A manufacturer runs its own assembly and packing lines and repairs them with its own fitters. On these lines, grippers and second axes shuttle between two end positions in stations too short for an actuator that grows longer as it works. It needs a rodless pneumatic cylinder with a guided table on top.

The table must arrive without a hard blow. Fitters must be able to trim each end position by 5 mm inward. They must also be able to renew the parts that wear at the stops, and grease the guide, with the drive still bolted down and its bore closed. Dust and small chips fall on the drive all day. It is fastened by feet at its ends and, under heavy loads, also supported from below along its length.

Valves, throttles and position switches belong to the line. Both air hoses arrive at one end.

| Need | Target or limit |
|---|---|
| Stroke | 480 mm |
| Useful push at 6 bar | 530 N |
| Speed without payload, 6 bar | 3 m/s |
| Payload | 20 kg, at 1 m/s and 6 bar |
| Load on the table, each alone | 6,900 N up or down; 144 N m about the stroke axis; 380 N m about the cross axis |
| Air | filtered, up to 8 bar |
| Surroundings | −10 to 60 °C |
| Size without feet, at most | 960 mm long, 110 mm wide, 110 mm high |
| Mass, at most | 15 kg |
| Air ports | G1/4 to ISO 228 |
| Tool fixing | M6 screws, 9 mm centring sleeves |
| Switches | 8 mm T-slot type |
| Yearly volume | 1,500 |

## Design

## What the push and the stops ask of the bore

The push and the stops pull the bore in opposite directions. A larger piston pushes harder, but it also goes on pushing while the table is being stopped. I plan on a bought M22 × 1.5 absorber that takes 30 J a stroke, of which I use 19.2 mm of travel. The moving parts weigh about 2.3 kg by estimate.

| Choice | Option | Result |
|---|---|---|
| Bore | 32 mm | 804 mm² × 0.6 N/mm² = 482 N: too weak |
| | **40 mm** | 754 N; 224 N left for friction |
| | 50 mm | 1,178 N × 19.2 mm = 23 J; the 7 J left stop 20 kg from only 0.8 m/s |
| Coupling to the table | magnets through a closed tube | slips under a shock and loses its place |
| | **driver through a slot** | positive, but the slot needs bands |
| Slot direction | straight up, stops in front | the guide moves back 26.5 mm: 124 mm wide |
| | straight ahead | the thrust enters about 39 mm below the table's seat |
| | **50° forward** | about 16 mm below the seat; 97.5 mm wide |
| Guide | one narrow 15 mm rail | roll of 72 N m a cassette gives 4.8 kN a side |
| | **one wide 42 mm rail** | 1.7 kN a side |
| End stops | air cushion in the bore | the payload's momentum passes through the driver |
| | **absorbers on the caps** | they stop the table directly, and screw in to trim |

## Stacking it into the envelope

The length is 480 of stroke, 170 of carriage, 63 for two sleeves and lock nuts, and 67 for two caps: 780 mm. The absorbers' tails bring it to 867 mm.

The height is 10 to the bore, 40 of bore, 11 of metal under the rail, 27 of guide and 11.5 of table: 99.5 mm.

The barrel is aluminium, about 5.6 kg. The same section in steel would weigh 16 kg and break the mass limit alone.

## Closing a slot that something must pass through

The slot is 8 mm wide. A polyurethane inner band lies on two sloping seats, and chamber pressure holds it there. Between the piston's two lip seals there is no pressure, so there the band can dip 20 mm under the driver. A cover band keeps chips out and is lifted 9 mm behind the apron.

An acetal band guide parts the two bands, so neither rubs on steel. Its sliders are 7.7 mm wide. They keep the piston from turning and the 6.8 mm steel blade off the walls. Acetal shoes press the cover band back in.

## Thrust without strain between bore and guide

Bore and rail are never quite parallel. The driver's lug therefore sits in a fork with 0.08 mm of play along the stroke and is free across it. Two 4 mm dowels pass the thrust into the table: 1,005 N at 8 bar / (2 × 12.6 mm²) = 40 MPa.

The lug is about 44 mm from the bore's axis, so the piston carries the couple. 1,005 N × 44 mm / 106 mm between the wear rings = 420 N on each.

## Guide and barrel

Two preloaded cassettes stand 120 mm apart. Each is rated 12.4 kN running and 21.6 kN standing.

- Straight load: 6,900 / 2 = 3.45 kN each.
- Pitch: 380 N m / 0.12 m = 3.2 kN each.
- Roll: 72 N m each, against 420 N m standing.

Eight M6 screws hold the table, at 6,900 / 8 = 0.86 kN each. Twenty-four M4 screws hold the rail. If one pair carries a cassette, each takes 1.7 kN in lift. Roll tips the rail about its edge and puts up to 72 N m / 33 mm = 2.2 kN on the far screw.

## Stopping

Energy is motion plus thrust over 19.2 mm. At 6 bar the thrust adds 14.5 J.

- 20 kg at 1 m/s: ½ × 22.3 × 1² + 14.5 = 26 J.
- Empty at 3 m/s: ½ × 2.3 × 3² + 14.5 = 25 J.

A steel sleeve on each absorber's nose is the metal stop, met with 0.8 mm of absorber travel left. Steel plates on the apron take the blows. The average force is 30 J / 19.2 mm = 1.6 kN. It passes into the carriage through two 6 mm dowels, 11.5 mm above the buffer's middle. With that lever each takes 0.92 kN, or 33 MPa.

## Air and cables

The right cap has both ports. One feeds the right chamber; the other feeds a 7 mm duct along the barrel to the left one. At 3 m/s the duct air runs at 3 × 1,257 / 38.5 = 98 m/s. The left cap has a plugged port for feeding from both ends. The drive carries no cables. Switches drop into a groove in the barrel's front, and a notch in each cap lets their cable out.

## Pieces and how they are made

| Pieces | Material | Process and what it asks |
|---|---|---|
| Barrel, carriage, apron | aluminium 6063-T6, anodised | extruded, sawn, milled; the barrel is extruded closed and slit before finishing, so it springs first |
| End caps | aluminium 6061-T6, anodised | milled; straight drillings |
| Piston body, bore plugs | aluminium 6061-T6 | turned, then milled |
| Driver | 42CrMo4, blackened | milled from heat-treated bar |
| Yoke, stop plates | steel C45 | laser cut; the yoke's fork and seat machined |
| Stop sleeves | 11SMnPb30, zinc | turned, hexagon milled |
| Band retainers, clamp pads | steel S235, zinc | milled from bar |
| Clamp strips | steel S235, zinc | laser cut |
| Wear rings, piston ends, band guide, shoes, covers | acetal | moulded; draft and thin walls |

Rail set, absorbers, lock nuts, bands, lip seals, O-rings, magnets, nipples, screws and pins are bought.

## Building and repairing it

1. Screw the rail into its channel and tape over the screws.
2. Build the piston, lay the inner band through it, pin driver and band guide over the band, and push all into the bore.
3. Fit bore plugs and band retainers, clamp the inner band, and run on the cassettes.
4. Lay the cover band. Lower the carriage with its yoke over the driver's lug, then fit apron, stop plates and shoes, and clamp the band.
5. Fit the caps, then absorbers, lock nuts and sleeves. Plug the left cap's port and test for leaks.

For repair, an absorber unscrews outward once its sleeve and nut are off. It needs about 85 mm free beyond its tail; where that is missing, it screws inward instead, with the table at the far end. Two M4 screws free each stop plate. The grease nipples face the caps at both ends of the carriage.

## Check against the brief

| Target | Verdict |
|---|---|
| Stroke 480 mm | met, between metal stops: 650 − 170 mm of carriage |
| Push 530 N | 754 N before friction; friction to be tested |
| 3 m/s empty | 25 J of 30 J; reaching the speed to be tested |
| 20 kg at 1 m/s | 26 J of 30 J; to be tested |
| No hard blow | speed left at the sleeve to be measured; absorber heat to be worked out once the buyer names the cycle rate |
| Table loads | within the cassettes' ratings; rail screws, and barrel on end feet alone, to be tested |
| Feet and supports | four M6 threads in each cap's end, two T-slots below; the feet and supports aren't in the model, and their spacing is to be worked out |
| 8 bar | slot spread and leakage to be tested |
| −10 to 60 °C | polyurethane, nitrile and acetal chosen for it; to be tested |
| Size | met: 867 × 97.5 × 99.5 mm of 960 × 110 × 110; a lock nut's corner can add 1 mm to the width |
| 15 kg | 12.6 kg design mass, 13.4 kg by adding up the pieces; to be weighed |
| Ports, tool fixing, switches | met: two G1/4 at the right; eight M6 with 9 mm recesses; front groove |
| Trim 5 mm inward | met: 25 mm of absorber thread stands outside each cap |
| Stops and grease in place | met: absorbers, sleeves, stop plates and nipples are all reached outside the bore |
| Dust and chips | cover band and rail tape; to be tested |
| 1,500 a year | extrusion and moulding suit it; not costed |

Trade-offs, of which the first two stay open:

- Top speed and full payload never go together. At 8 bar, 20 kg must be throttled to 0.9 m/s and the empty table to 2.8 m/s, and the line's throttles have to ensure it. The buyer must say how their setting is secured; if it can't be, larger absorbers are needed.
- There is no brake, so without air the table is free. I must ask whether any station needs it held; that would take a rail clamp.
- The band clamps lie inside the caps, so changing a band means taking the caps off.

design.py (build123d, millimetres) builds the pieces and their assembly, and ends with product, the parts list, where each made piece names the folder of its shop programs. Its other words: bodies: what moves as one, the first standing still; joins: how the copies of a body hold; joints: a tree, each at 0 in the pose drawn; stops: copies that meet at the end of a range; followers: pushed along until they touch; order: each copy with the way it comes from, and how far; show: about six seconds of the product at work; bends: pressed aside as the other moves; carries: the load of its use; yearly: how many are made in a year; spec: the ratings, loads, sizes and flows of such a product; drives: what moves each axis; tools: tool points with their payload. Part 1 of 2:

FILE: design.py
"""Rodless pneumatic linear drive: 40 mm bore, 480 mm stroke, recirculating ball guide, two shock absorbers."""

import math

from build123d import *


# ---- The axis
BORE = 40
STROKE = 480
CARRIAGE_X = 75  # the carriage's place, from mid-stroke
BAR_RATED, BAR_MOST = 6, 8
GUIDE_LOAD, GUIDE_ROLL, GUIDE_PITCH = 6900, 144, 380  # N over the rail, and N m about it and across it, each taken alone
BORE_Y, BORE_Z = -4, 30
SLOT_LEAN = 50  # the slot leans forward, beside the guide; about the bore's axis, v runs out through the slot and u up across it
MID_Y = 11  # middle of the rail and of the carriage's hole pattern

# ---- Threads: pitch, tap drill, clearance hole
PITCH = {3: 0.5, 4: 0.7, 5: 0.8, 6: 1.0}
TAP_DRILL = {3: 2.5, 4: 3.3, 5: 4.2, 6: 5.0}
CLEARANCE = {3: 3.4, 4: 4.5, 5: 5.5, 6: 6.6}
CAP_HEAD = {3: (5.5, 2.5), 4: (7, 3), 5: (8.5, 4), 6: (10, 5)}  # ISO 4762: head, key
BUTTON_HEAD, SUNK_HEAD = (5.7, 1.65, 2), {3: (6.72, 2), 4: (8.96, 2.5)}  # ISO 7380 M3: head, height, key; ISO 10642: head, key
COUNTERBORE, COUNTERSINK = {3: 6, 4: 7.5, 6: 11}, {3: 7.1, 4: 9.4}
DRILL_POINT, JIG_POINT = 140, 118
REAM_STOCK, REAM_ROOM, DOWEL_PLAY, DOWEL_LEAD = 0.2, 1, 0.03, 0.4
SUNK = 0.2  # countersunk heads lie this far under the face
PORT_D, PORT_PITCH, PORT_DRILL = 13.16, 1.337, 11.8  # G1/4 to ISO 228
ABSORBER_D, ABSORBER_PITCH, ABSORBER_DRILL = 22, 1.5, 20.5  # M22 x 1.5

# ---- Barrel
CAP_T = 33.5
BARREL_L = STROKE + 300 - 2 * CAP_T
BARREL_END = BARREL_L / 2
BARREL_FRONT, BARREL_TOP, FRONT_FOOT_Z = -35, 63, 3
BARREL_BACK, BARREL_BOTTOM, BOTTOM_FRONT = 40, 0.5, -31
FACE_V = 32.5  # the sloping face in which the slot opens
BORE_LEAD = 1.2
SLOT_W = 8
WEB_V, WEB_T, BORE_STOCK = 27.5, 2, 0.2  # as extruded, a web bridges the slot, and the bore is left small until that is cut
BAND_SEAT_HALF, BAND_SEAT_TOP = 6.5, 22  # the sealing band's sloping seats
CATCH_DEPTH, SEAL_CATCH, COVER_CATCH = 0.7, (23.4, 25.9), (29.1, 31.6)  # grooves in the slot's walls, from v to v, for the barbs of each band
SENSOR_Z = 25.5
SENSOR_NECK, SENSOR_W, SENSOR_LIP, SENSOR_DEPTH = 5.3, 6.5, 1.2, 5.5  # T-slot for 8 mm proximity switches, which drop in through its neck
CLAMP_SLOT_YS, CLAMP_SLOT = (-25, 28), (5.2, 9, 2, 6)  # T-slots for profile supports: neck, width, lip, depth
ENTRY_X, ENTRY, ENTRY_DEPTH = 335, (24, 9.2, 3.2), 2.5  # windows that let the T-nuts in: length, width, corner
DUCT_Y, DUCT_Z, DUCT_D = 29, 30, 7  # air duct to the left chamber
CAP_SCREWS = [(-28, 13), (32, 13), (11, 54), (32, 54)]
CAP_SCREW_L, CAP_SCREW_THREAD = 40, 17

# ---- Guide: a wide profile rail of size 27 with two preloaded ball cassettes, to the sizes that bearing makers share
RAIL_W, RAIL_H, RAIL_TOP = 42, 15, 76
RAIL_FOOT, RAIL_HALF = RAIL_TOP - RAIL_H, BARREL_END - 0.5
RAIL_EDGE, RAIL_PLAY = 0.5, 0.1  # it lies in a milled channel, against the rear shoulder
BALL_D, WAIST_H = 3.2, 4
BALL_ROWS = [(RAIL_W / 2, RAIL_FOOT + 9.4), (RAIL_W / 2 - 0.3, RAIL_TOP - 0.3)]  # on each side: from the rail's middle, and height
RAIL_SCREW_ROWS, RAIL_SCREW_PITCH, RAIL_SCREW_PAIRS = 24, 60, 12
RAIL_SCREWS = [((k - (RAIL_SCREW_PAIRS - 1) / 2) * RAIL_SCREW_PITCH, MID_Y + y) for k in range(RAIL_SCREW_PAIRS) for y in (-RAIL_SCREW_ROWS / 2, RAIL_SCREW_ROWS / 2)]
RAIL_SCREW_L, RAIL_SCREW_SINK, RAIL_THREAD = 16, 5.3, 7.4
TAPE_W, TAPE_T = 36, 0.2  # covers the rail's screws
CASSETTE_X, CASSETTE_L, CASSETTE_BODY_L, CASSETTE_W = 60, 72.8, 51.8, 62
CASSETTE_TOP, CASSETTE_BOTTOM, CASSETTE_GAP = RAIL_FOOT + 27, RAIL_FOOT + 4, 0.5
CASSETTE_HOLES, CASSETTE_THREAD = (32, 46), 6.5  # M6, along and across
NIPPLE_Z, NIPPLE_L, NIPPLE_PITCH, NIPPLE_HOLE = CASSETTE_TOP - 6, 5.5, 0.75, 6.2  # M6 x 0.75, in each cassette's outer end

# ---- End caps
CAP_HALF, CAP_H = 44, 97.5
LUG = [(-CAP_HALF, 65), (-50.5, 82), (-47, CAP_H)]  # the swelling round the absorber
CAP_EDGE = 0.4
ABSORBER_Y, ABSORBER_Z = -36, 81
PORT_X = 20  # from the cap's inner face
LEFT_PORT_Z, LOWER_PORT_Z, UPPER_PORT_Z = 34.5, 25.5, 50.3
SPOT_D, SPOT_DEPTH = 24, 0.6
PORT_THREAD, PORT_DEPTH = 12, 16
CROSS_D, CROSS_END_Y = 10, DUCT_Y + 3  # drilling from a port to the duct
FEED_D, FEED_DEPTH = 8, 24  # drilling into a chamber
RIGHT_FEED_Z, RIGHT_FEED_RISE, RIGHT_FEED_L = 35, 30, 22  # on the right it climbs from the plug's seat to the upper port
DUCT_RING, DUCT_RING_SEAT = (8, 1.5), (11.2, 1.15)
CAP_SCREW_SINK = 7
FOOT_HOLES, FOOT_THREAD = [(-10, 12), (15, 12), (-10, 86), (15, 86)], 12  # M6 for foot mountings
POCKET_HALF, POCKET_V, POCKET_FRONT, POCKET_R, POCKET_DEPTH = 17.5, (13.5, 40), -42.2, 3.2, 10  # for the band retainer
RELIEF_Z, RELIEF, RELIEF_DEPTH = 82, (59, 11, 4.5), 3  # recess over the rail's end: width, height, corner
NOTCH_W, NOTCH_DEPTH, NOTCH_END_Y = 4, 6, -31.5  # leads a switch's cable out of the sensor groove

# ---- Bore plugs and band clamps
PLUG_D, PLUG_L = 39.85, 12
PLUG_FLANGE_D, PLUG_FLANGE_T, PLUG_FLAT, PLUG_FLAT_DEPTH = 44, 4, 14.5, 4.2
PLUG_HOLE, PLUG_MOUTH, PLUG_MOUTH_DEPTH = 10, 18, 3
BORE_RING, BORE_GROOVE = (35, 2.5), (36, 3.4)  # O-ring; its groove's diameter and width
FACE_RING, FACE_GROOVE = (21, 2), (20, 25.4, 1.5)  # O-ring; its groove inside, outside and deep
RETAINER_T, RETAINER_HALF, RETAINER_BOTTOM = 8, 15.5, 15
RETAINER_SCREW_HALF, RETAINER_SCREW_V, RETAINER_SCREW_L, RETAINER_THREAD = 12, 24.5, 16, 9
WINDOW_W, WINDOW_TOP, WINDOW_R = 17.2, 25.6, 1.6
RECESS_W, LANDS_APART, LAND_H, LEG_GROOVE_W, LEG_GROOVE_DEPTH = 19.4, 13, 0.3, 9.5, 2.8  # two lands pinch the cover band's edges
STRIP_T, STRIP_SCREW_L, STRIP_THREAD = 2, 6, 5
GRUB_D, GRUB_L = 4, 6
PAD_L, PAD_W, PAD_T, PAD_BITE = 7.6, 5, 3, 0.4  # the pad lies between the sealing band's lips, and is pressed this far into its back
PAD_GROOVE, PAD_GROOVE_PITCH, PAD_SEAT = 0.5, 2.2, (4, 0.4)  # three vee grooves grip the band; the set screw's tip stands in the seat

# ---- Bands
BAND_STUB, BAND_TAIL = 1.5, 30  # each is fitted with a tail at both ends, pulled taut by it, clamped, and trimmed to a stub
BAND_SPAN = BARREL_L + 2 * (RETAINER_T + BAND_STUB)
BAND_EDGE = math.sqrt((BORE / 2) ** 2 - BAND_SEAT_HALF**2)  # height of the sealing band's edges over the bore's axis
BAND_BACK, BAND_LIP_TOP, BAND_LIP = 22.5, 25, 1.2
BARB, BARB_LAND, BARB_LEAD = 0.4, 0.3, 0.3  # the lips of both bands catch this far in the slot's grooves
BAND_DIP, BAND_DIP_HALF = 20, 78
COVER_BAND_W, COVER_BAND_T, COVER_LEG_H = 19, 1.5, 2.5
COVER_BAND_TOP = FACE_V + COVER_BAND_T
COVER_LIFT, COVER_FLAT_HALF, COVER_LIFT_HALF = 9, 22, 81

# ---- Piston
PISTON_D, PISTON_HALF = 39, 58
RING_SEAT_D, RING_D, RING_W, RING_KEY_W, RING_KEY_H = 36, 39.8, 10, 3.8, 1.5
STUB_D, STUB_END, CUP_D = 24, 94, 24.3
CHANNEL_W, CHANNEL_HALF, CHANNEL_FLOOR, CHANNEL_R = 15, 51, -1.6, 5.5
CHANNEL_RUN_OUT = STUB_D / 2 + 0.2
DRIVER_PIN_D, DRIVER_PIN_L, DRIVER_PIN_X, DRIVER_PIN_Z = 5, 26, 11, 11.5
END_PIN_D, END_PIN_L, END_PIN_X, END_PIN_Z = 4, 28, 70, -4
MAGNET_D, MAGNET_T, MAGNET_X, MAGNET_Z, MAGNET_FLOOR = 10, 8, 6.5, 2, -9.5
END_D, END_WALL, END_FLANGE_D, END_FLANGE_X = 30, 3, 39.4, 84
END_BEAD_D, END_RIB_T, END_RIB_D = 31.8, 2.5, 39
SEAL_X, SEAL_W, SEAL_GROOVE_W, SEAL_LIP_D = END_FLANGE_X + END_WALL, 7, 7.4, 40.6
DRIVER_L, DRIVER_FOOT_W, DRIVER_FOOT_TOP, BLADE_T = 40, 14.8, 17.5, 6.8
DRIVER_CLEAR = 1  # the steel stays this far from the lips of both bands
ARM_BOTTOM, ARM_TOP = FACE_V + 0.8, FACE_V + COVER_LIFT - COVER_LEG_H - DRIVER_CLEAR
LUG_U, LUG_TOP = (10.7, 19.5), 43.4
SLIT_W, SLIT_DEPTH, SLIT_TOP, SLIT_R = 2.5, 4, 16.1, 2  # round the driver's foot and ends, for the band guide's web
GUIDE_WALL, GUIDE_RAMP_W, GUIDE_NOSE_R, GUIDE_PLAY = 2.4, 5, 3, 0.1
SLIDER_W, SLIDER_END = SLOT_W - 0.3, 52
SLIDER_V = (SEAL_CATCH[1] + COVER_CATCH[0]) / 2

# ---- Carriage
CARRIAGE_HALF, PLATE_T = 85, 5
APRON_HALF = CARRIAGE_HALF - PLATE_T
CARRIAGE_FRONT, CARRIAGE_BACK, CARRIAGE_BOTTOM, CARRIAGE_TOP = -48, 47, 42, 99.5
SLOPE_Y, SLOPE_Z = -25, 97  # the top falls away toward the front
SEAM_Y, SEAM_RELIEF = -30, 0.4  # the apron's seat on the carriage
LIP_BACK, LIP_Z = -20.7, 85  # the lip that carries apron and yoke
SKIRT_Y, SKIRT_Z, SKIRT_LEAD = MID_Y + CASSETTE_W / 2, 70, 1  # the cassettes' datum shoulder
TUNNEL_V, TUNNEL_FRONT = 44.2, -44.8  # the lifted cover band's way behind the apron
PLATE_BACK, PLATE_GAP, PLATE_V = -23, 0.4, COVER_BAND_TOP + 0.6
TOP_SCREWS = [(c + x, MID_Y + y) for c in (-CASSETTE_X, CASSETTE_X) for x in (-CASSETTE_HOLES[0] / 2, CASSETTE_HOLES[0] / 2) for y in (-CASSETTE_HOLES[1] / 2, CASSETTE_HOLES[1] / 2)]
TOP_SCREW_SEAT, TOP_SCREW_L = 92.7, 10  # M6, into the cassettes
TOOL_HOLES = [(x, MID_Y + y) for y in (-10, 10) for x in (-60, -20, 20, 60)]
CENTRING_D, CENTRING_DEPTH = 9, 2.1  # M6 through, with 9 H7 recesses for centring sleeves
SMALL_HOLES, SMALL_THREAD = [(x, MID_Y + y) for y in (-26, 26) for x in (-57.5, 57.5)], 8  # M4
APRON_SCREW_X, APRON_SCREW_Z, APRON_RECESS_D, APRON_RECESS, APRON_SCREW_L, APRON_THREAD = 52, 92.5, 10, 6, 20, 9.5  # M5
APRON_DOWEL, APRON_DOWEL_X = (6, 16), 20  # they take the absorbers' force
PLATE_SCREWS, PLATE_SCREW_L, PLATE_THREAD = [(-39, 91), (-40, 66)], 12, 9  # M4
YOKE_Y, YOKE_SCREW_X = -25.5, 42.5
YOKE_SCREW_SEAT, YOKE_SCREW_L, YOKE_THREAD = 92, 12, 6  # M3
YOKE_DOWEL, YOKE_DOWEL_X = (4, 12), 32  # they take the piston's thrust
YOKE_T, YOKE_HALF, YOKE_END_Z, YOKE_LEG_X, YOKE_BOTTOM = 8, 48, 74, 32, 65.2
FORK_TOP, FORK_R, FORK_LEAD, FORK_PLAY = 77, 3.2, 1, 0.08
SHOE_L, SHOE_WALL, SHOE_TOP, SHOE_BOSS_W, SHOE_SCREW_V = 14, 2, TUNNEL_V - 0.15, 6, 39.5
SHOE_RUNNER_W, SHOE_RELIEF = 6, 0.5  # the sole stands back on both sides of a runner that is narrower than the slot
COVER_HALF, COVER_BOTTOM, COVER_TOP, COVER_WALL = 33.5, 64, 99.1, 2
COVER_T = CASSETTE_X + CASSETTE_L / 2 + COVER_WALL - CARRIAGE_HALF
PEG_HALF, PEG_Z, PEG_D, PEG_HOLE, PEG_L = 14, 93.5, 2.5, 2.8, 3
DRAFT = 1

# ---- Shock absorbers
STOP_X = STROKE / 2 + CARRIAGE_HALF  # face of a stop sleeve
ABSORBER_STROKE, ABSORBER_RESERVE = 20, 0.8  # the carriage meets the sleeve with this much of the stroke left
BUFFER_X = STOP_X - ABSORBER_STROKE + ABSORBER_RESERVE
BUFFER_D, BUFFER_L, ROD_D = 16.5, 15, 6
ABSORBER_NOSE = BUFFER_X + BUFFER_L + ABSORBER_STROKE + 0.5
ABSORBER_STEP, ABSORBER_TAIL, TAIL_D = 415, 433.5, 19.5
NUT_AF, NUT_T = 27, 5
SLEEVE_D, SLEEVE_BORE, SLEEVE_AF, SLEEVE_FLATS = 26, 18.5, 24, (4, 15)
SLEEVE_L, SLEEVE_RELIEF, SLEEVE_EDGE = 26, (22.4, 2.5), 0.6
SLEEVE_THREAD = STOP_X + SLEEVE_L - ABSORBER_NOSE

SIDES = (-1, 1)  # copy 1 is at the left end, copy 2 at the right
SLOT = Pos(0, BORE_Y, BORE_Z) * Rot(SLOT_LEAN, 0, 0)  # places what is drawn in (x, u, v)
SLOT_SKETCH = Location((BORE_Y, BORE_Z), SLOT_LEAN)
LEAN_SIN, LEAN_COS = math.sin(math.radians(SLOT_LEAN)), math.cos(math.radians(SLOT_LEAN))
BASE = (Align.CENTER, Align.CENTER, Align.MIN)
HANG = (Align.CENTER, Align.CENTER, Align.MAX)


# ---------------------------------------------------------------- shared features


def drill_depth(size, thread):
    """Depth of the tap drill under a blind thread."""
    return thread + 2 * PITCH[size]


def tapped(size, thread, depth=None):
    """A blind tapped hole, from z = 0 downward."""
    with BuildPart() as hole:
        Cylinder(size / 2, thread, align=HANG)
        Cylinder(TAP_DRILL[size] / 2, depth or drill_depth(size, thread), align=HANG)
    return hole.part


def drilled(d, depth, angle=DRILL_POINT):
    """A blind hole that ends in the drill's point, from z = 0 downward."""
    point = d / 2 / math.tan(math.radians(angle / 2))
    with BuildPart() as hole:
        with BuildSketch(Plane.XZ):
            Polygon((0, 0), (0, -depth - point), (d / 2, -depth), (d / 2, 0), align=None)
        revolve(axis=Axis.Z)
    return hole.part


def dowel_depth(dowel):
    return dowel[1] / 2 + 0.5


def dowel_hole(dowel, play=0):
    """A reamed hole with a lead-in for half of a dowel, from z = 0 downward."""
    d, depth = dowel[0] + play, dowel_depth(dowel)
    with BuildPart() as hole:
        add(drilled(dowel[0] - REAM_STOCK, depth + REAM_ROOM))
        Cylinder(d / 2, depth, align=HANG)
        Cone(d / 2, d / 2 + DOWEL_LEAD, DOWEL_LEAD, align=HANG)
    return hole.part


def from_slot(u, v):
    """The (y, z) of a point that is given across and along the slot."""
    return BORE_Y + u * LEAN_COS - v * LEAN_SIN, BORE_Z + u * LEAN_SIN + v * LEAN_COS


def on_slope(v, y=None, z=None):
    """Where the plane square to the slot at v meets that y, or that z."""
    return from_slot((y - BORE_Y + v * LEAN_SIN) / LEAN_COS if z is None else (z - BORE_Z - v * LEAN_COS) / LEAN_SIN, v)


def top_z(y):
    """Height of the carriage's sloping top."""
    return CARRIAGE_TOP - (CARRIAGE_TOP - SLOPE_Z) * (SLOPE_Y - y) / (SLOPE_Y - CARRIAGE_FRONT)


def face_at(point, outward):
    """A place on a face, with z pointing out of the metal."""
    return Plane(origin=point, z_dir=outward).location


def outline(corners):
    """A face through corners (u, v) or (u, v, radius)."""
    with BuildSketch() as shape:
        Polygon(*[c[:2] for c in corners], align=None)
        for u, v, radius in [c for c in corners if len(c) == 3]:
            fillet(shape.vertices().sort_by_distance((u, v, 0))[0], radius)
    return shape.sketch


def t_slot(neck, width, lip, depth):
    """A T-slot whose mouth is at the origin; it reaches into the metal along +u."""
    half = [(-1, neck / 2), (lip, neck / 2), (lip, width / 2, 0.4), (depth, width / 2, 0.8)]
    return outline([(c[0], -c[1], *c[2:]) for c in half] + half[::-1])


def s_radius(run, rise):
    """Radius of the two equal arcs that shift a band by rise over run."""
    return (run**2 + rise**2) / (4 * rise)


def band_path(height, shift, flat_half, half):
    """A band's run along the barrel in (x, z), shifted up or down where the carriage stands."""
    x = CARRIAGE_X
    with BuildLine(Plane.XZ) as path:
        Line((-BAND_SPAN / 2, height), (x - half, height))
        TangentArc((x - half, height), (x - (half + flat_half) / 2, height + shift / 2), tangent=(1, 0))
        TangentArc((x - flat_half, height + shift), (x - (half + flat_half) / 2, height + shift / 2), tangent=(-1, 0))
        if flat_half:
            Line((x - flat_half, height + shift), (x + flat_half, height + shift))
        TangentArc((x + flat_half, height + shift), (x + (half + flat_half) / 2, height + shift / 2), tangent=(1, 0))
        TangentArc((x + half, height), (x + (half + flat_half) / 2, height + shift / 2), tangent=(-1, 0))
        Line((x + half, height), (BAND_SPAN / 2, height))
    return Wire(path.edges())


def cut_length(run, rise):
    """A band as it comes off the reel: its span, what its bow adds to that, and a tail at each end."""
    radius = s_radius(run, rise)
    return math.ceil(BAND_SPAN + 4 * radius * math.asin(run / 2 / radius) - 2 * run + 2 * BAND_TAIL)


DIP_R = s_radius(BAND_DIP_HALF, BAND_DIP)
LIFT_R = s_radius(COVER_LIFT_HALF - COVER_FLAT_HALF, COVER_LIFT)
BAND_MID = (BORE / 2 + BAND_BACK) / 2
DIP_CENTRE = BAND_MID - BAND_DIP + DIP_R


# ---------------------------------------------------------------- the fixed link


def barrel_section(stock=0):
    """The section, in (y, z). As extruded, it is closed, and has stock in the bore and in the rail's channel."""
    front, back, floor = MID_Y - RAIL_W / 2 - RAIL_PLAY + stock, MID_Y + RAIL_W / 2 - stock, RAIL_FOOT + stock
    wall, groove = SLOT_W / 2, SLOT_W / 2 + CATCH_DEPTH
    catches = [corner for low, high in (SEAL_CATCH, COVER_CATCH) for corner in ((wall, low), (groove, low + CATCH_DEPTH), (groove, high - CATCH_DEPTH), (wall, high))]
    slot = [(BAND_SEAT_HALF, BAND_EDGE - 1), (BAND_SEAT_HALF, BAND_EDGE), (wall, BAND_SEAT_TOP), *catches, (wall, BORE)]
    with BuildSketch() as section:
        add(outline([
            (BARREL_FRONT, FRONT_FOOT_Z, 1), (BOTTOM_FRONT, BARREL_BOTTOM), (BARREL_BACK, BARREL_BOTTOM, 2), (BARREL_BACK, BARREL_TOP, 2),
            (back, BARREL_TOP), (back, floor), (front, floor), (front, BARREL_TOP), (*on_slope(FACE_V, z=BARREL_TOP), 1), on_slope(FACE_V, y=BARREL_FRONT),
        ]))
        with Locations(SLOT_SKETCH):
            Circle(BORE / 2 - BORE_STOCK * bool(stock), mode=Mode.SUBTRACT)
            Polygon(*slot, *[(-u, v) for u, v in slot[::-1]], align=None, mode=Mode.SUBTRACT)
        if stock:
            with Locations(SLOT_SKETCH * Pos(0, WEB_V)):
                Rectangle(SLOT_W, WEB_T)
        with Locations((DUCT_Y, DUCT_Z)):
            Circle(DUCT_D / 2, mode=Mode.SUBTRACT)
        with Locations((BARREL_FRONT, SENSOR_Z)):
            add(t_slot(SENSOR_NECK, SENSOR_W, SENSOR_LIP, SENSOR_DEPTH), mode=Mode.SUBTRACT)
        with Locations(*[Location((y, BARREL_BOTTOM), 90) for y in CLAMP_SLOT_YS]):
            add(t_slot(*CLAMP_SLOT), mode=Mode.SUBTRACT)
    return section.sketch


ENTRIES = [(s * ENTRY_X, y) for s in SIDES for y in CLAMP_SLOT_YS]
RETAINER_SCREWS = [from_slot(s * RETAINER_SCREW_HALF, RETAINER_SCREW_V) for s in SIDES]
RAIL_DRILL_DEPTH = RAIL_THREAD + 1.1


def make_barrel():
    ends = lambda holes: Locations(*[face_at((s * BARREL_END, y, z), (s, 0, 0)) for s in SIDES for y, z in holes])
    with BuildPart() as barrel:
        extrude(Plane.YZ * barrel_section(), BARREL_END, both=True)
        with ends(CAP_SCREWS):
            add(tapped(6, CAP_SCREW_THREAD), mode=Mode.SUBTRACT)
        with ends(RETAINER_SCREWS):
            add(tapped(3, RETAINER_THREAD), mode=Mode.SUBTRACT)
        with ends([(BORE_Y, BORE_Z)]):  # lead-in for the seals
            Cone(BORE / 2 - 1, BORE / 2 + BORE_LEAD, BORE_LEAD + 1, align=HANG, mode=Mode.SUBTRACT)
        with Locations(*[(x, y, RAIL_FOOT) for x, y in RAIL_SCREWS]):
            add(tapped(4, RAIL_THREAD, RAIL_DRILL_DEPTH), mode=Mode.SUBTRACT)
        with BuildSketch(Plane.XY.offset(BARREL_BOTTOM)):
            with Locations(*ENTRIES):
                RectangleRounded(*ENTRY)
        extrude(amount=ENTRY_DEPTH, mode=Mode.SUBTRACT)
    return barrel.part


def cap_section():
    with BuildSketch() as section:
        with BuildLine():
            Polyline(LUG[0], (-CAP_HALF, 0), (CAP_HALF, 0), (CAP_HALF, CAP_H), LUG[2])
            ThreePointArc(*LUG)
        make_face()
        fillet(section.vertices().sort_by_distance((*LUG[0], 0))[0], 7)
        fillet(section.vertices().group_by(Axis.Y)[0] + section.vertices().group_by(Axis.Y)[-1], 1)
    return section.sketch


def retainer_pocket():
    """In (y, z); it leaves a wall to the cap's front."""
    low, high = POCKET_V
    corners = [from_slot(-POCKET_HALF, low), from_slot(POCKET_HALF, low), from_slot(POCKET_HALF, high), on_slope(high, y=POCKET_FRONT),
               from_slot(-POCKET_HALF, (BORE_Y - POCKET_FRONT - POCKET_HALF * LEAN_COS) / LEAN_SIN)]
    return outline([(*corner, POCKET_R) for corner in corners])


def rail_relief():
    with BuildSketch() as relief:
        with Locations((MID_Y, RELIEF_Z)):
            RectangleRounded(*RELIEF)
    return relief.sketch


def cap_ports(side):
    """A cap's ports as (height, drill behind the thread, y at which it ends)."""
    if side < 0:
        return [(LEFT_PORT_Z, CROSS_D, CROSS_END_Y)]
    return [(LOWER_PORT_Z, CROSS_D, CROSS_END_Y), (UPPER_PORT_Z, PORT_DRILL, BORE_Y + FEED_D / 2 + 1)]


RIGHT_FEED_WAY = Vector(1, 0, 0).rotate(Axis.Y, -RIGHT_FEED_RISE)
RIGHT_FEED_START = Vector(PLUG_FLANGE_T, BORE_Y, RIGHT_FEED_Z) - RIGHT_FEED_WAY * FEED_D / 2


def end_cap(side):
    """The cap at that end (-1 left, 1 right), with its inner face at x = 0."""
    inner = lambda y, z: face_at((0, y, z), (-side, 0, 0))
    outer = lambda y, z: face_at((side * CAP_T, y, z), (side, 0, 0))
    with BuildPart() as cap:
        extrude(Plane.YZ * cap_section(), CAP_T, dir=(side, 0, 0))
        chamfer(cap.edges().filter_by(Plane.YZ), CAP_EDGE)
        extrude(Plane.YZ * retainer_pocket(), POCKET_DEPTH, dir=(side, 0, 0), mode=Mode.SUBTRACT)
        extrude(Plane.YZ * rail_relief(), RELIEF_DEPTH, dir=(side, 0, 0), mode=Mode.SUBTRACT)
        with BuildSketch(Plane.YZ):
            SlotCenterPoint((-CAP_HALF, SENSOR_Z), (NOTCH_END_Y, SENSOR_Z), NOTCH_W)
        extrude(amount=side * NOTCH_DEPTH, mode=Mode.SUBTRACT)
        with Locations(inner(BORE_Y, BORE_Z)):
            Hole(PLUG_FLANGE_D / 2 + 0.05, PLUG_FLANGE_T)
        with Locations(inner(BORE_Y, BORE_Z) if side < 0 else face_at(RIGHT_FEED_START, -RIGHT_FEED_WAY)):
            add(drilled(FEED_D, FEED_DEPTH) if side < 0 else drilled(FEED_D, RIGHT_FEED_L + FEED_D / 2, JIG_POINT), mode=Mode.SUBTRACT)
        with Locations(inner(DUCT_Y, DUCT_Z)):
            add(drilled(DUCT_D, FEED_DEPTH), mode=Mode.SUBTRACT)
            Hole(DUCT_RING_SEAT[0] / 2, DUCT_RING_SEAT[1])
        with Locations(inner(ABSORBER_Y, ABSORBER_Z)):
            Hole(ABSORBER_D / 2)
        with Locations(*[outer(*at) for at in CAP_SCREWS]):
            CounterBoreHole(CLEARANCE[6] / 2, COUNTERBORE[6] / 2, CAP_SCREW_SINK)
        with Locations(*[outer(*at) for at in FOOT_HOLES]):
            add(tapped(6, FOOT_THREAD), mode=Mode.SUBTRACT)
        for z, drill, end_y in cap_ports(side):
            with Locations(face_at((side * PORT_X, -CAP_HALF, z), (0, -1, 0))):
                CounterBoreHole(PORT_D / 2, SPOT_D / 2, SPOT_DEPTH, PORT_THREAD)
                add([drilled(PORT_DRILL, PORT_DEPTH), drilled(drill, end_y + CAP_HALF)], mode=Mode.SUBTRACT)
    return cap.part


def make_left_cap():
    return end_cap(-1)


def make_right_cap():
    return end_cap(1)


def make_bore_plug():
    """Closes the bore under the sealing band. Its flange (z = 0 up) lies between barrel and cap, and its flat keeps it from turning."""
    r, groove_r, groove_z = PLUG_D / 2, BORE_GROOVE[0] / 2, -PLUG_L / 2
    low, high = groove_z - BORE_GROOVE[1] / 2, groove_z + BORE_GROOVE[1] / 2
    with BuildPart() as plug:
        with BuildSketch(Plane.XZ):
            Polygon((0, -PLUG_L), (r - 0.6, -PLUG_L), (r, 1.5 - PLUG_L), (r, low), (groove_r, low), (groove_r, high), (r, high), (r, 0),
                    (PLUG_FLANGE_D / 2, 0), (PLUG_FLANGE_D / 2, PLUG_FLANGE_T - 0.5), (PLUG_FLANGE_D / 2 - 0.5, PLUG_FLANGE_T), (0, PLUG_FLANGE_T), align=None)
        revolve(axis=Axis.Z)
        with BuildSketch(Plane.XY.offset(PLUG_FLANGE_T)):
            Circle(FACE_GROOVE[1] / 2)
            Circle(FACE_GROOVE[0] / 2, mode=Mode.SUBTRACT)
        extrude(amount=-FACE_GROOVE[2], mode=Mode.SUBTRACT)
        with Locations((0, 0, PLUG_FLANGE_T)):
            CounterBoreHole(PLUG_HOLE / 2, PLUG_MOUTH / 2, PLUG_MOUTH_DEPTH)
        with Locations((0, PLUG_FLAT, PLUG_FLANGE_T)):
            Box(PLUG_FLANGE_D, PLUG_FLANGE_D, PLUG_FLAT_DEPTH, align=(Align.CENTER, Align.MIN, Align.MAX), mode=Mode.SUBTRACT)
    return plug.part


def retainer_window():
    """Its floor continues the bore, so that the pad presses the band on metal."""
    half = WINDOW_W / 2
    foot = math.sqrt((BORE / 2) ** 2 - half**2)
    with BuildSketch() as window:
        with BuildLine():
            Polyline((half, foot), (half, WINDOW_TOP), (-half, WINDOW_TOP), (-half, foot))
            ThreePointArc((-half, foot), (0, BORE / 2), (half, foot))
        make_face()
        fillet(window.vertices(), WINDOW_R)
    return window.sketch


RETAINER_STEPS = [(RECESS_W, COVER_BAND_T - LAND_H), (LANDS_APART, COVER_BAND_T), (LEG_GROOVE_W, COVER_BAND_T + LEG_GROOVE_DEPTH)]  # width, depth


def make_band_retainer():
    """Screwed to the barrel's end, in (x, u, v). It takes the sealing band in its window, under the pad, and the cover band in its recess, under the clamp strip."""
    with BuildPart() as retainer:
        with BuildSketch(Plane.YZ):
            with Locations((0, COVER_BAND_TOP)):
                Rectangle(2 * RETAINER_HALF, COVER_BAND_TOP - RETAINER_BOTTOM, align=(Align.CENTER, Align.MAX))
                for width, depth in RETAINER_STEPS:
                    Rectangle(width, 2 * depth, mode=Mode.SUBTRACT)
            add(retainer_window(), mode=Mode.SUBTRACT)
            with Locations(*[(s * RETAINER_SCREW_HALF, RETAINER_SCREW_V) for s in SIDES]):
                Circle(CLEARANCE[3] / 2, mode=Mode.SUBTRACT)
        extrude(amount=RETAINER_T / 2, both=True)
        with Locations(*[(0, s * RETAINER_SCREW_HALF, COVER_BAND_TOP) for s in SIDES]):
            add(tapped(3, STRIP_THREAD), mode=Mode.SUBTRACT)
        with Locations((0, 0, FACE_V)):
            Cylinder(GRUB_D / 2, FACE_V - BAND_BACK, align=HANG, mode=Mode.SUBTRACT)
    return retainer.part


def make_clamp_pad():
    """Spreads the set screw's force over the sealing band; its grooved face is at z = 0."""
    with BuildPart() as pad:
        Box(PAD_L, PAD_W, PAD_T, align=BASE)
        with BuildSketch(Plane.XZ):
            with GridLocations(PAD_GROOVE_PITCH, 0, 3, 1):
                RegularPolygon(PAD_GROOVE, 4)
        extrude(amount=PAD_W, both=True, mode=Mode.SUBTRACT)
        with Locations((0, 0, PAD_T)):
            Hole(PAD_SEAT[0] / 2, PAD_SEAT[1])
    return pad.part


def make_clamp_strip():
    with BuildPart() as strip:
        with BuildSketch():
            RectangleRounded(RETAINER_T - 0.4, 2 * RETAINER_HALF, 1.5)
            with GridLocations(0, 2 * RETAINER_SCREW_HALF, 1, 2):
                Circle(CLEARANCE[3] / 2, mode=Mode.SUBTRACT)
        extrude(amount=STRIP_T)
    return strip.part


def barbed_lip(root, catch, tip, web):
    """One lip of a band, in (u, v): from its root along the slot's wall, round the barb that lies behind the catch, and back to the band's web."""
    wall, way = SLOT_W / 2, math.copysign(1, tip - root)
    return [(wall, root), (wall, catch), (wall + BARB, catch + way * BARB), (wall + BARB, catch + way * (BARB + BARB_LAND)),
            (wall - BARB_LEAD, tip), (wall - BAND_LIP, tip), (wall - BAND_LIP, web)]


def sealing_band_section():
    """Its hollow face completes the bore, its flanks lie on the seats, its two lips clip into the slot."""
    half = [(BAND_SEAT_HALF, BAND_EDGE), *barbed_lip(BAND_SEAT_TOP, SEAL_CATCH[0], BAND_LIP_TOP, BAND_BACK)]
    with BuildSketch() as section:
        with BuildLine():
            Polyline(*half, *[(-u, v) for u, v in half[::-1]])
            ThreePointArc((-BAND_SEAT_HALF, BAND_EDGE), (0, BORE / 2), half[0])
        make_face()
    return section.sketch


def make_sealing_band():
    """As fitted: it dips under the band guide, between the piston's seals."""
    with BuildPart() as band:
        sweep(Plane.YZ.offset(-BAND_SPAN / 2) * sealing_band_section(), band_path(BAND_MID, -BAND_DIP, 0, BAND_DIP_HALF))
    return band.part


def cover_band_section():
    """Its two lips clip under the ridges at the slot's mouth."""
    half = [*barbed_lip(FACE_V, COVER_CATCH[1], FACE_V - COVER_LEG_H, FACE_V)[::-1], (COVER_BAND_W / 2, FACE_V), (COVER_BAND_W / 2, COVER_BAND_TOP, 1)]
    return outline(half + [(-c[0], *c[1:]) for c in half[::-1]])


def make_cover_band():
    """As fitted: it is lifted over the band guide, behind the apron."""
    with BuildPart() as band:
        sweep(Plane.YZ.offset(-BAND_SPAN / 2) * cover_band_section(), band_path(FACE_V, COVER_LIFT, COVER_FLAT_HALF, COVER_LIFT_HALF))
    return band.part


def make_stop_sleeve():
    """The carriage's metal stop (z = 0). It takes in the buffer and is screwed tight against the absorber's nose, so that both are set as one."""
    thread_z = SLEEVE_L - SLEEVE_THREAD
    with BuildPart() as sleeve:
        Cylinder(SLEEVE_D / 2, SLEEVE_L, align=BASE)
        chamfer(sleeve.edges().filter_by(GeomType.CIRCLE), SLEEVE_EDGE)
        with Locations((0, 0, SLEEVE_L)):
            CounterBoreHole(SLEEVE_BORE / 2, ABSORBER_D / 2, SLEEVE_THREAD)
        with Locations((0, 0, thread_z)):
            Cylinder(SLEEVE_RELIEF[0] / 2, SLEEVE_RELIEF[1], align=BASE, mode=Mode.SUBTRACT)
        with BuildSketch(Plane.XY.offset(SLEEVE_FLATS[0])):
            Circle(SLEEVE_D)
            RegularPolygon(SLEEVE_AF / 2, 6, major_radius=False, mode=Mode.SUBTRACT)
        extrude(amount=SLEEVE_FLATS[1] - SLEEVE_FLATS[0], mode=Mode.SUBTRACT)
    return sleeve.part


# ---------------------------------------------------------------- the piston, about the bore's axis with the slot toward +z


def make_piston_body():
    ring_x = PISTON_HALF - RING_W
    half = [(ring_x, PISTON_D / 2), (ring_x, RING_SEAT_D / 2), (PISTON_HALF - 0.5, RING_SEAT_D / 2), (PISTON_HALF, RING_SEAT_D / 2 - 0.5),
            (PISTON_HALF, STUB_D / 2), (STUB_END - 1, STUB_D / 2), (STUB_END, STUB_D / 2 - 1), (STUB_END, 0)]
    with BuildPart() as body:
        with BuildSketch(Plane.XZ):
            Polygon(*half[::-1], *[(-x, r) for x, r in half], align=None)
        revolve(axis=Axis.X)
        with BuildSketch(Plane.XY.offset(CHANNEL_FLOOR)):  # the band's way
            RectangleRounded(2 * CHANNEL_HALF, CHANNEL_W, CHANNEL_R)
        extrude(amount=PISTON_D, mode=Mode.SUBTRACT)
        with Locations((0, 0, CHANNEL_RUN_OUT)):
            Box(2 * STUB_END, CHANNEL_W, PISTON_D, align=BASE, mode=Mode.SUBTRACT)
        with BuildSketch(Plane.XZ):
            with Locations((-DRIVER_PIN_X, DRIVER_PIN_Z), (DRIVER_PIN_X, DRIVER_PIN_Z)):
                Circle(DRIVER_PIN_D / 2)
            with Locations((-END_PIN_X, END_PIN_Z), (END_PIN_X, END_PIN_Z)):
                Circle(END_PIN_D / 2)
        extrude(amount=PISTON_D, both=True, mode=Mode.SUBTRACT)
        with BuildSketch(Plane.XZ.offset(-MAGNET_FLOOR)):  # the magnets lie on the sensor groove's side, with unlike poles outward
            with Locations((-MAGNET_X, MAGNET_Z), (MAGNET_X, MAGNET_Z)):
                Circle(MAGNET_D / 2 + 0.05)
        extrude(amount=PISTON_D, mode=Mode.SUBTRACT)
        with BuildSketch(Plane.XZ.offset(RING_SEAT_D / 2 - RING_KEY_H - 0.3)):  # keyways for the wear rings
            with Locations((-PISTON_HALF, 0), (PISTON_HALF, 0)):
                SlotCenterToCenter(2 * RING_W, RING_KEY_W + 0.2)
        extrude(amount=PISTON_D, mode=Mode.SUBTRACT)
    return body.part


def make_wear_ring():
    """Open where the band passes, and keyed so that it stays so. Its draft runs both ways from the middle."""
    half = RING_W / 2 - 0.1
    lean = half * math.tan(math.radians(DRAFT / 2))
    rim = [(half, RING_SEAT_D / 2 + lean), (half, RING_D / 2 - lean)]
    with BuildPart() as ring:
        with BuildSketch(Plane.XZ):
            Polygon((0, RING_SEAT_D / 2), *rim, (0, RING_D / 2), *[(-x, r) for x, r in rim[::-1]], align=None)
        revolve(axis=Axis.X)
        with BuildSketch():
            gap = CHANNEL_W / 2 + 0.5
            Polygon((0, -gap), (half, -gap - lean), (half, gap + lean), (0, gap), (-half, gap + lean), (-half, -gap - lean), align=None)
        extrude(amount=RING_D, mode=Mode.SUBTRACT)
        with BuildSketch(Plane.YZ):
            with Locations((-RING_SEAT_D / 2, 0)):
                Rectangle(2 * RING_KEY_H, RING_KEY_W)
        extrude(amount=half, both=True, taper=DRAFT)
    return ring.part


def piston_end_blank():
    """As moulded: a cup for the piston's stub, with a flange behind the seal. Its top rib is the ramp that closes the band, the others hold the wear ring."""
    crown_x, skirt, slope = STUB_END + END_WALL, END_FLANGE_X - PISTON_HALF, math.tan(math.radians(0.6))
    with BuildPart() as end:
        with BuildSketch(Plane.XZ):
            add(outline([(PISTON_HALF, CUP_D / 2 + slope * (STUB_END - PISTON_HALF)), (STUB_END, CUP_D / 2, 1), (STUB_END, 0), (crown_x, 0),
                         (crown_x, END_BEAD_D / 2 - 0.8), (crown_x - 1.5, END_BEAD_D / 2), (SEAL_X, END_BEAD_D / 2 + 0.1), (SEAL_X, END_FLANGE_D / 2),
                         (END_FLANGE_X, END_FLANGE_D / 2), (END_FLANGE_X, END_D / 2 + slope * skirt, 1), (PISTON_HALF, END_D / 2)][::-1]))
        revolve(axis=Axis.X)
        with BuildPart():
            with BuildSketch(Plane.YZ.offset(END_FLANGE_X)):
                with PolarLocations(END_RIB_D / 2, 5, start_angle=90):
                    Rectangle(5.5, END_RIB_T, align=(Align.MAX, Align.CENTER))
            extrude(amount=-skirt, taper=0.6)
            with BuildSketch(Plane.XZ):
                with Locations((BAND_DIP_HALF, BAND_MID - DIP_R)):
                    Rectangle(2 * skirt, 2 * DIP_R, align=(Align.MAX, Align.MIN))
                    Circle(DIP_R - (BAND_MID - END_RIB_D / 2), mode=Mode.SUBTRACT)
            extrude(amount=END_RIB_T, both=True, mode=Mode.SUBTRACT)
    return end.part


def make_piston_end():
    with BuildPart() as end:
        add(piston_end_blank())
        with BuildSketch(Plane.YZ.offset(SEAL_X)):  # the seal's groove
            Circle(BORE / 2)
            Circle(END_D / 2, mode=Mode.SUBTRACT)
        extrude(amount=SEAL_GROOVE_W, mode=Mode.SUBTRACT)
        with Locations((END_PIN_X, 0, END_PIN_Z)):
            Cylinder(END_PIN_D / 2, PISTON_D, rotation=(90, 0, 0), mode=Mode.SUBTRACT)
    return end.part


DRIVER_ARC_R = DIP_CENTRE - (BAND_LIP_TOP - BAND_DIP + DRIVER_CLEAR)


def driver_outline(play=0):
    """From the side, in (x, v); its foot is arched to clear the sealing band."""
    with BuildSketch() as side:
        Rectangle(DRIVER_L + 2 * play, LUG_TOP, align=(Align.CENTER, Align.MIN))
        with Locations((0, DIP_CENTRE)):
            Circle(DRIVER_ARC_R + play, mode=Mode.INTERSECT)
    return side.sketch


def slit_floor(play=0):
    """What the slit leaves of the driver's middle plane, in (x, v)."""
    half, low = DRIVER_L / 2 - SLIT_DEPTH + play, SLIT_TOP - play
    return outline([(-half, low, SLIT_R), (half, low, SLIT_R), (half, 2 * LUG_TOP), (-half, 2 * LUG_TOP)])


def make_driver():
    """Its foot is pinned in the piston. Its blade reaches through the slot, and its arm leaves under the cover band's edge, to a lug in the yoke's fork."""
    foot, blade = DRIVER_FOOT_W / 2, BLADE_T / 2
    with BuildPart() as driver:
        with BuildSketch(Plane.YZ):
            Polygon((-foot, 0), (foot, 0), (foot, DRIVER_FOOT_TOP), (blade, DRIVER_FOOT_TOP), (blade, ARM_BOTTOM), (LUG_U[1], ARM_BOTTOM), (LUG_U[1], LUG_TOP),
                    (LUG_U[0], LUG_TOP), (LUG_U[0], ARM_TOP), (-blade, ARM_TOP), (-blade, DRIVER_FOOT_TOP), (-foot, DRIVER_FOOT_TOP), align=None)
        extrude(amount=DRIVER_L / 2, both=True)
        with BuildSketch(Plane.XZ):
            add(driver_outline())
            with Locations((-DRIVER_PIN_X, DRIVER_PIN_Z), (DRIVER_PIN_X, DRIVER_PIN_Z)):
                Circle(DRIVER_PIN_D / 2, mode=Mode.SUBTRACT)
        extrude(amount=LUG_U[1], both=True, mode=Mode.INTERSECT)
        with BuildSketch(Plane.XZ):
            add(driver_outline(1))
            add(slit_floor(), mode=Mode.SUBTRACT)
        extrude(amount=SLIT_W / 2, both=True, mode=Mode.SUBTRACT)
    return driver.part


def guide_outline(wall=0):
    """In (x, v): the sole follows the sealing band's back, the two ramps the cover band's underside. Each curves away from its band toward a round nose."""
    crest = FACE_V + COVER_LIFT - GUIDE_PLAY
    with BuildSketch() as shape:
        with Locations((0, crest - LIFT_R)):
            SlotCenterToCenter(2 * COVER_FLAT_HALF, 2 * (LIFT_R - wall))
        with Locations((0, DIP_CENTRE)):
            Circle(DIP_CENTRE - (BAND_BACK - BAND_DIP + GUIDE_PLAY) - wall, mode=Mode.INTERSECT)
        fillet(shape.vertices().filter_by(lambda corner: abs(corner.X) > SLIDER_END), GUIDE_NOSE_R - wall)
    return shape.sketch


def make_band_guide():
    """Parts both bands, so that neither touches steel. It runs between their lips, and its sliders keep the driver off the slot's walls."""
    with BuildSketch() as frame:
        add(guide_outline())
        add(driver_outline(GUIDE_PLAY), mode=Mode.SUBTRACT)
        fillet(frame.vertices().filter_by(lambda corner: corner.Y > FACE_V + COVER_LIFT / 2 and abs(corner.X) < COVER_FLAT_HALF - 1), 1.5)
    with BuildSketch() as pockets:
        add(guide_outline(GUIDE_WALL))
        Rectangle(DRIVER_L + 2 * (GUIDE_PLAY + GUIDE_WALL), 2 * LUG_TOP, mode=Mode.SUBTRACT)
    with BuildPart() as guide:
        with BuildSketch(Plane.XZ):  # the ramps
            add(frame.sketch)
            add(pockets.sketch, mode=Mode.SUBTRACT)
        extrude(amount=GUIDE_RAMP_W / 2, both=True)
        with BuildSketch(Plane.XZ):  # the web, whose middle lies in the driver's slit and on its pins
            add(guide_outline())
            with Locations((0, ARM_TOP)):
                Rectangle(DRIVER_L + 2 * (GUIDE_PLAY + GUIDE_WALL), LUG_TOP, align=(Align.CENTER, Align.MIN), mode=Mode.SUBTRACT)
            add(pockets.sketch)
            add(slit_floor(GUIDE_PLAY), mode=Mode.SUBTRACT)
            with Locations((-DRIVER_PIN_X, DRIVER_PIN_Z), (DRIVER_PIN_X, DRIVER_PIN_Z)):
                Circle(DRIVER_PIN_D / 2 + GUIDE_PLAY / 2, mode=Mode.SUBTRACT)
        extrude(amount=GUIDE_WALL / 2, both=True)
        with BuildSketch(Plane.XZ):  # the sliders
            start = DRIVER_L / 2 + 1
            with Locations(*[(s * (start + SLIDER_END) / 2, SLIDER_V) for s in SIDES]):
                SlotOverall(SLIDER_END - start, GUIDE_WALL)
        extrude(amount=SLIDER_W / 2, both=True)
        floors = guide.faces().filter_by(Axis.Y).filter_by(lambda face: abs(face.center().X) > DRIVER_L / 2 and abs(face.center().Y) < GUIDE_RAMP_W / 2 - 0.1)
        fillet(floors.edges(), 0.5)
    return guide.part


# ---------------------------------------------------------------- the carriage, about its own middle


def fork_outline(stock=0):
    """The gap between the yoke's legs, in (x, z), with a lead-in at its mouth."""
    half = (DRIVER_L + FORK_PLAY) / 2 - stock
    side = [(half + FORK_LEAD + 1, YOKE_BOTTOM - 1), (half, YOKE_BOTTOM + FORK_LEAD), (half, FORK_TOP - stock, FORK_R)]
    return outline(side + [(-c[0], *c[1:]) for c in side[::-1]])


def yoke_outline(stock=0):
    """In (x, z); as cut from the plate, it has stock on its seat and in its fork."""
    side = [(YOKE_LEG_X, YOKE_BOTTOM, 2), (YOKE_HALF, YOKE_END_Z, 2), (YOKE_HALF, LIP_Z + stock)]
    with BuildSketch() as plate:
        add(outline(side + [(-c[0], *c[1:]) for c in side[::-1]]))
        add(fork_outline(stock), mode=Mode.SUBTRACT)
    return plate.sketch


def make_yoke():
    """Takes the thrust to the carriage. The driver's lug is tight in its fork along the stroke and free across it, so that the guide doesn't strain the piston."""
    with BuildPart() as yoke:
        extrude(Plane.XZ * yoke_outline(), YOKE_T / 2, both=True)
        with Locations(*[(s * YOKE_SCREW_X, 0, LIP_Z) for s in SIDES]):
            add(tapped(3, YOKE_THREAD), mode=Mode.SUBTRACT)
        with Locations(*[(s * YOKE_DOWEL_X, 0, LIP_Z) for s in SIDES]):
            add(dowel_hole(YOKE_DOWEL), mode=Mode.SUBTRACT)
    return yoke.part


def carriage_section(stock=0):
    """The extruded section, in (y, z); stock is left on the top and on the seats of cassettes, yoke and apron."""
    seam, lip, seat = SEAM_Y - stock, LIP_Z - stock, CASSETTE_TOP - stock
    return outline([
        (seam, lip), (LIP_BACK + stock, lip), (LIP_BACK + stock, seat), (SKIRT_Y - stock, seat), (SKIRT_Y - stock, SKIRT_Z + SKIRT_LEAD + stock),
        (SKIRT_Y + SKIRT_LEAD, SKIRT_Z), (CARRIAGE_BACK, SKIRT_Z, 1), (CARRIAGE_BACK, CARRIAGE_TOP + stock),
        (SLOPE_Y + stock * (SLOPE_Y - CARRIAGE_FRONT) / (CARRIAGE_TOP - SLOPE_Z), CARRIAGE_TOP + stock), (seam, top_z(seam)),
    ])


def make_carriage():
    top = lambda holes: Locations(*[(x, y, CARRIAGE_TOP) for x, y in holes])
    seam = lambda x: Locations(*[face_at((s * x, SEAM_Y, APRON_SCREW_Z), (0, -1, 0)) for s in SIDES])
    with BuildPart() as carriage:
        extrude(Plane.YZ * carriage_section(), CARRIAGE_HALF, both=True)
        with Locations(*[(s * CARRIAGE_HALF, PLATE_BACK, 0) for s in SIDES]):  # rebates for the stop plates
            Box(2 * PLATE_T + PLATE_GAP, BORE, 2 * CAP_H, align=(Align.CENTER, Align.MAX, Align.MIN), mode=Mode.SUBTRACT)
        with Locations(*[face_at((s * CARRIAGE_HALF, MID_Y + y, PEG_Z), (s, 0, 0)) for s in SIDES for y in (-PEG_HALF, PEG_HALF)]):
            Hole(PEG_HOLE / 2, PEG_L + 1)
        with top(TOP_SCREWS):
            CounterBoreHole(CLEARANCE[6] / 2, COUNTERBORE[6] / 2, CARRIAGE_TOP - TOP_SCREW_SEAT, CARRIAGE_TOP - CASSETTE_TOP)
        with top([(s * YOKE_SCREW_X, YOKE_Y) for s in SIDES]):
            CounterBoreHole(CLEARANCE[3] / 2, COUNTERBORE[3] / 2, CARRIAGE_TOP - YOKE_SCREW_SEAT, CARRIAGE_TOP - LIP_Z)
        with top(TOOL_HOLES):
            CounterBoreHole(6 / 2, CENTRING_D / 2, CENTRING_DEPTH, CARRIAGE_TOP - CASSETTE_TOP)
        with top(SMALL_HOLES):
            add(tapped(4, SMALL_THREAD), mode=Mode.SUBTRACT)
        with Locations(*[face_at((s * YOKE_DOWEL_X, YOKE_Y, LIP_Z), (0, 0, -1)) for s in SIDES]):
            add(dowel_hole(YOKE_DOWEL, DOWEL_PLAY), mode=Mode.SUBTRACT)
        with seam(APRON_SCREW_X):
            add(tapped(5, APRON_THREAD), mode=Mode.SUBTRACT)
        with seam(APRON_DOWEL_X):
            add(dowel_hole(APRON_DOWEL), mode=Mode.SUBTRACT)
    return carriage.part

def apron_section(stock=0):
    """The extruded section, in (y, z); stock is left on its seat."""
    seat, back = SEAM_Y + stock, SEAM_Y - SEAM_RELIEF
    return outline([
        (CARRIAGE_FRONT, CARRIAGE_BOTTOM, 1), (TUNNEL_FRONT, CARRIAGE_BOTTOM, 1), on_slope(TUNNEL_V, y=TUNNEL_FRONT), (*on_slope(TUNNEL_V, y=back), 1),
        (back, LIP_Z), (seat, LIP_Z), (seat, top_z(seat)), (CARRIAGE_FRONT, SLOPE_Z, 1),
    ])


def make_apron():
    """Hangs down over the slot, and carries the stop plates."""
    with BuildPart() as apron:
        extrude(Plane.YZ * apron_section(), APRON_HALF, both=True)
        with BuildSketch(Plane.XZ.offset(-CARRIAGE_FRONT)):  # recesses for the screws' heads
            with Locations(*[(s * APRON_SCREW_X, APRON_SCREW_Z + APRON_RECESS_D / 2) for s in SIDES]):
                SlotCenterToCenter(APRON_RECESS_D, APRON_RECESS_D, rotation=90)
        extrude(amount=-APRON_RECESS, mode=Mode.SUBTRACT)
        with Locations(*[face_at((s * APRON_SCREW_X, SEAM_Y, APRON_SCREW_Z), (0, 1, 0)) for s in SIDES]):
            Hole(CLEARANCE[5] / 2)
        with Locations(*[face_at((s * APRON_DOWEL_X, SEAM_Y, APRON_SCREW_Z), (0, 1, 0)) for s in SIDES]):
            add(dowel_hole(APRON_DOWEL, DOWEL_PLAY), mode=Mode.SUBTRACT)
        with Locations(*[face_at((s * APRON_HALF, y, z), (s, 0, 0)) for s in SIDES for y, z in PLATE_SCREWS]):
            add(tapped(4, PLATE_THREAD), mode=Mode.SUBTRACT)
    return apron.part


def stop_plate_section():
    """Follows the apron's nose, and clears the cover band."""
    back = PLATE_BACK - PLATE_GAP
    return outline([
        (CARRIAGE_FRONT, CARRIAGE_BOTTOM, 1), (*on_slope(PLATE_V, z=CARRIAGE_BOTTOM), 1), (*on_slope(PLATE_V, y=back), 1), (back, CARRIAGE_TOP - PLATE_GAP, 1),
        (SLOPE_Y, CARRIAGE_TOP - PLATE_GAP), (CARRIAGE_FRONT, SLOPE_Z - PLATE_GAP, 1),
    ])


PLATE_HOLES = [*[(4, at) for at in PLATE_SCREWS], (3, from_slot(0, SHOE_SCREW_V))]


def stop_plate(side):
    with BuildPart() as plate:
        extrude(Plane.YZ * stop_plate_section(), PLATE_T, dir=(side, 0, 0))
        for size, at in PLATE_HOLES:
            with Locations(face_at((side * PLATE_T, *at), (side, 0, 0))):
                CounterSinkHole(CLEARANCE[size] / 2, COUNTERSINK[size] / 2, counter_sink_angle=90)
    return plate.part


def make_left_stop_plate():
    return stop_plate(-1)


def make_right_stop_plate():
    return stop_plate(1)


def shoe_cores():
    """Two pockets and the screw's cored hole, from the shoe's outer face."""
    face = Plane.YZ.offset(APRON_HALF)
    width, low, high = COVER_BAND_W / 2 - SHOE_WALL - SHOE_BOSS_W / 2, COVER_BAND_TOP + SHOE_RELIEF + SHOE_WALL + 0.5, SHOE_TOP - SHOE_WALL
    with BuildPart() as cores:
        with BuildSketch(face):
            with Locations(*[(s * (SHOE_BOSS_W + width) / 2, (low + high) / 2) for s in SIDES]):
                RectangleRounded(width, high - low, 1)
        extrude(amount=SHOE_WALL - SHOE_L, taper=DRAFT)
        with Locations(face_at((APRON_HALF, 0, SHOE_SCREW_V), (1, 0, 0))):
            Cone(TAP_DRILL[3] / 2 - 0.2, TAP_DRILL[3] / 2 - 0.05, SHOE_L, align=HANG)
    return cores.part


def shoe_block(width, gap):
    """A drafted block whose curved sole stands that far over the cover band."""
    with BuildPart() as block:
        with BuildSketch(Plane.YZ.offset(APRON_HALF)):
            with Locations((0, SHOE_TOP)):
                Rectangle(width, SHOE_TOP - FACE_V, align=(Align.CENTER, Align.MAX))
        extrude(amount=-SHOE_L, taper=0.6)
        with BuildSketch(Plane.XZ):
            with Locations((COVER_LIFT_HALF, FACE_V + LIFT_R)):
                Circle(LIFT_R - COVER_BAND_T - gap)
        extrude(amount=width, both=True, mode=Mode.INTERSECT)
        fillet(block.faces().sort_by(Axis.X)[0].edges().sort_by(Axis.Z)[0], 1)
    return block.part


def band_shoe_blank():
    """As moulded, in (x, u, v) at the apron's +x end. Its runner clips the cover band back in; it bears over the open slot, where the band can give."""
    with BuildPart() as shoe:
        add(shoe_block(COVER_BAND_W, GUIDE_PLAY + SHOE_RELIEF))
        add(shoe_block(SHOE_RUNNER_W, GUIDE_PLAY))
        add(shoe_cores(), mode=Mode.SUBTRACT)
    return shoe.part


def make_band_shoe():
    with BuildPart() as shoe:
        add(band_shoe_blank())
        with Locations(face_at((APRON_HALF, 0, SHOE_SCREW_V), (1, 0, 0))):
            Hole(3 / 2)
    return shoe.part


def cover_section(wall=0):
    """In (y, z) about the rail's middle; with wall, the room inside it, which is open below."""
    half = [(COVER_HALF - wall, COVER_BOTTOM - wall), (COVER_HALF - wall, COVER_TOP - wall, 2.8 - wall)]
    return outline(half + [(-c[0], *c[1:]) for c in half[::-1]])


def cover_core():
    """The room inside the cover, round its two pegs."""
    depth = COVER_T - COVER_WALL
    with BuildPart() as room:
        extrude(Plane.YZ * cover_section(COVER_WALL), depth, taper=DRAFT)
        fillet(room.faces().sort_by(Axis.X)[-1].edges(), 0.5)
        add(cover_pegs(), mode=Mode.SUBTRACT)
    return room.part


def cover_pegs():
    depth = COVER_T - COVER_WALL
    with BuildPart() as pegs:
        with Locations(*[face_at((depth, y, PEG_Z), (-1, 0, 0)) for y in (-PEG_HALF, PEG_HALF)]):
            Cone(PEG_D / 2 + 0.12, PEG_D / 2 - 0.03, depth + PEG_L, align=BASE)
    return pegs.part


def make_carriage_cover():
    """A hood over a cassette's end, open toward the carriage at x = 0. Two pegs place it, and the grease nipple holds it."""
    with BuildPart() as cover:
        extrude(Plane.YZ * cover_section(), COVER_T, taper=DRAFT)
        chamfer(cover.faces().sort_by(Axis.X)[-1].edges(), 0.3)
        add(cover_core(), mode=Mode.SUBTRACT)
        with BuildSketch(Plane.YZ.offset(COVER_T)):
            with Locations((0, RAIL_TOP + TAPE_T + CASSETTE_GAP)):
                RectangleRounded(RAIL_W + 2 * CASSETTE_GAP, 2 * RAIL_H, 1, align=(Align.CENTER, Align.MAX))
            with Locations((0, NIPPLE_Z)):
                Circle(NIPPLE_HOLE / 2)
        extrude(amount=-COVER_WALL, mode=Mode.SUBTRACT)
        add(cover_pegs())
    return cover.part


# ---------------------------------------------------------------- bought parts


def hex_socket(key, depth):
    """A key's socket, from z = 0 downward."""
    with BuildPart() as socket:
        with BuildSketch():
            RegularPolygon(key / 2, 6, major_radius=False)
        extrude(amount=-depth)
    return socket.part


def make_cap_screw(size, length):
    head, key = CAP_HEAD[size]
    with BuildPart() as screw:
        Cylinder(head / 2, size, align=BASE)
        Cylinder(size / 2, length, align=HANG)
        chamfer(screw.edges().group_by(Axis.Z)[0] + screw.edges().group_by(Axis.Z)[-1], size / 10)
        with Locations((0, 0, size)):
            add(hex_socket(key, 0.55 * size), mode=Mode.SUBTRACT)
    return screw.part


def make_countersunk_screw(size, length):
    """ISO 10642."""
    head, key = SUNK_HEAD[size]
    with BuildPart() as screw:
        Cone(size / 2, head / 2, (head - size) / 2, align=HANG)
        Cylinder(size / 2, length, align=HANG)
        chamfer(screw.edges().group_by(Axis.Z)[0], size / 10)
        add(hex_socket(key, 0.42 * size), mode=Mode.SUBTRACT)
    return screw.part


def make_set_screw():
    with BuildPart() as screw:
        Cylinder(GRUB_D / 2, GRUB_L, align=HANG)
        chamfer(screw.edges().group_by(Axis.Z)[0], 0.48)
        add(hex_socket(2, 2.3), mode=Mode.SUBTRACT)
    return screw.part
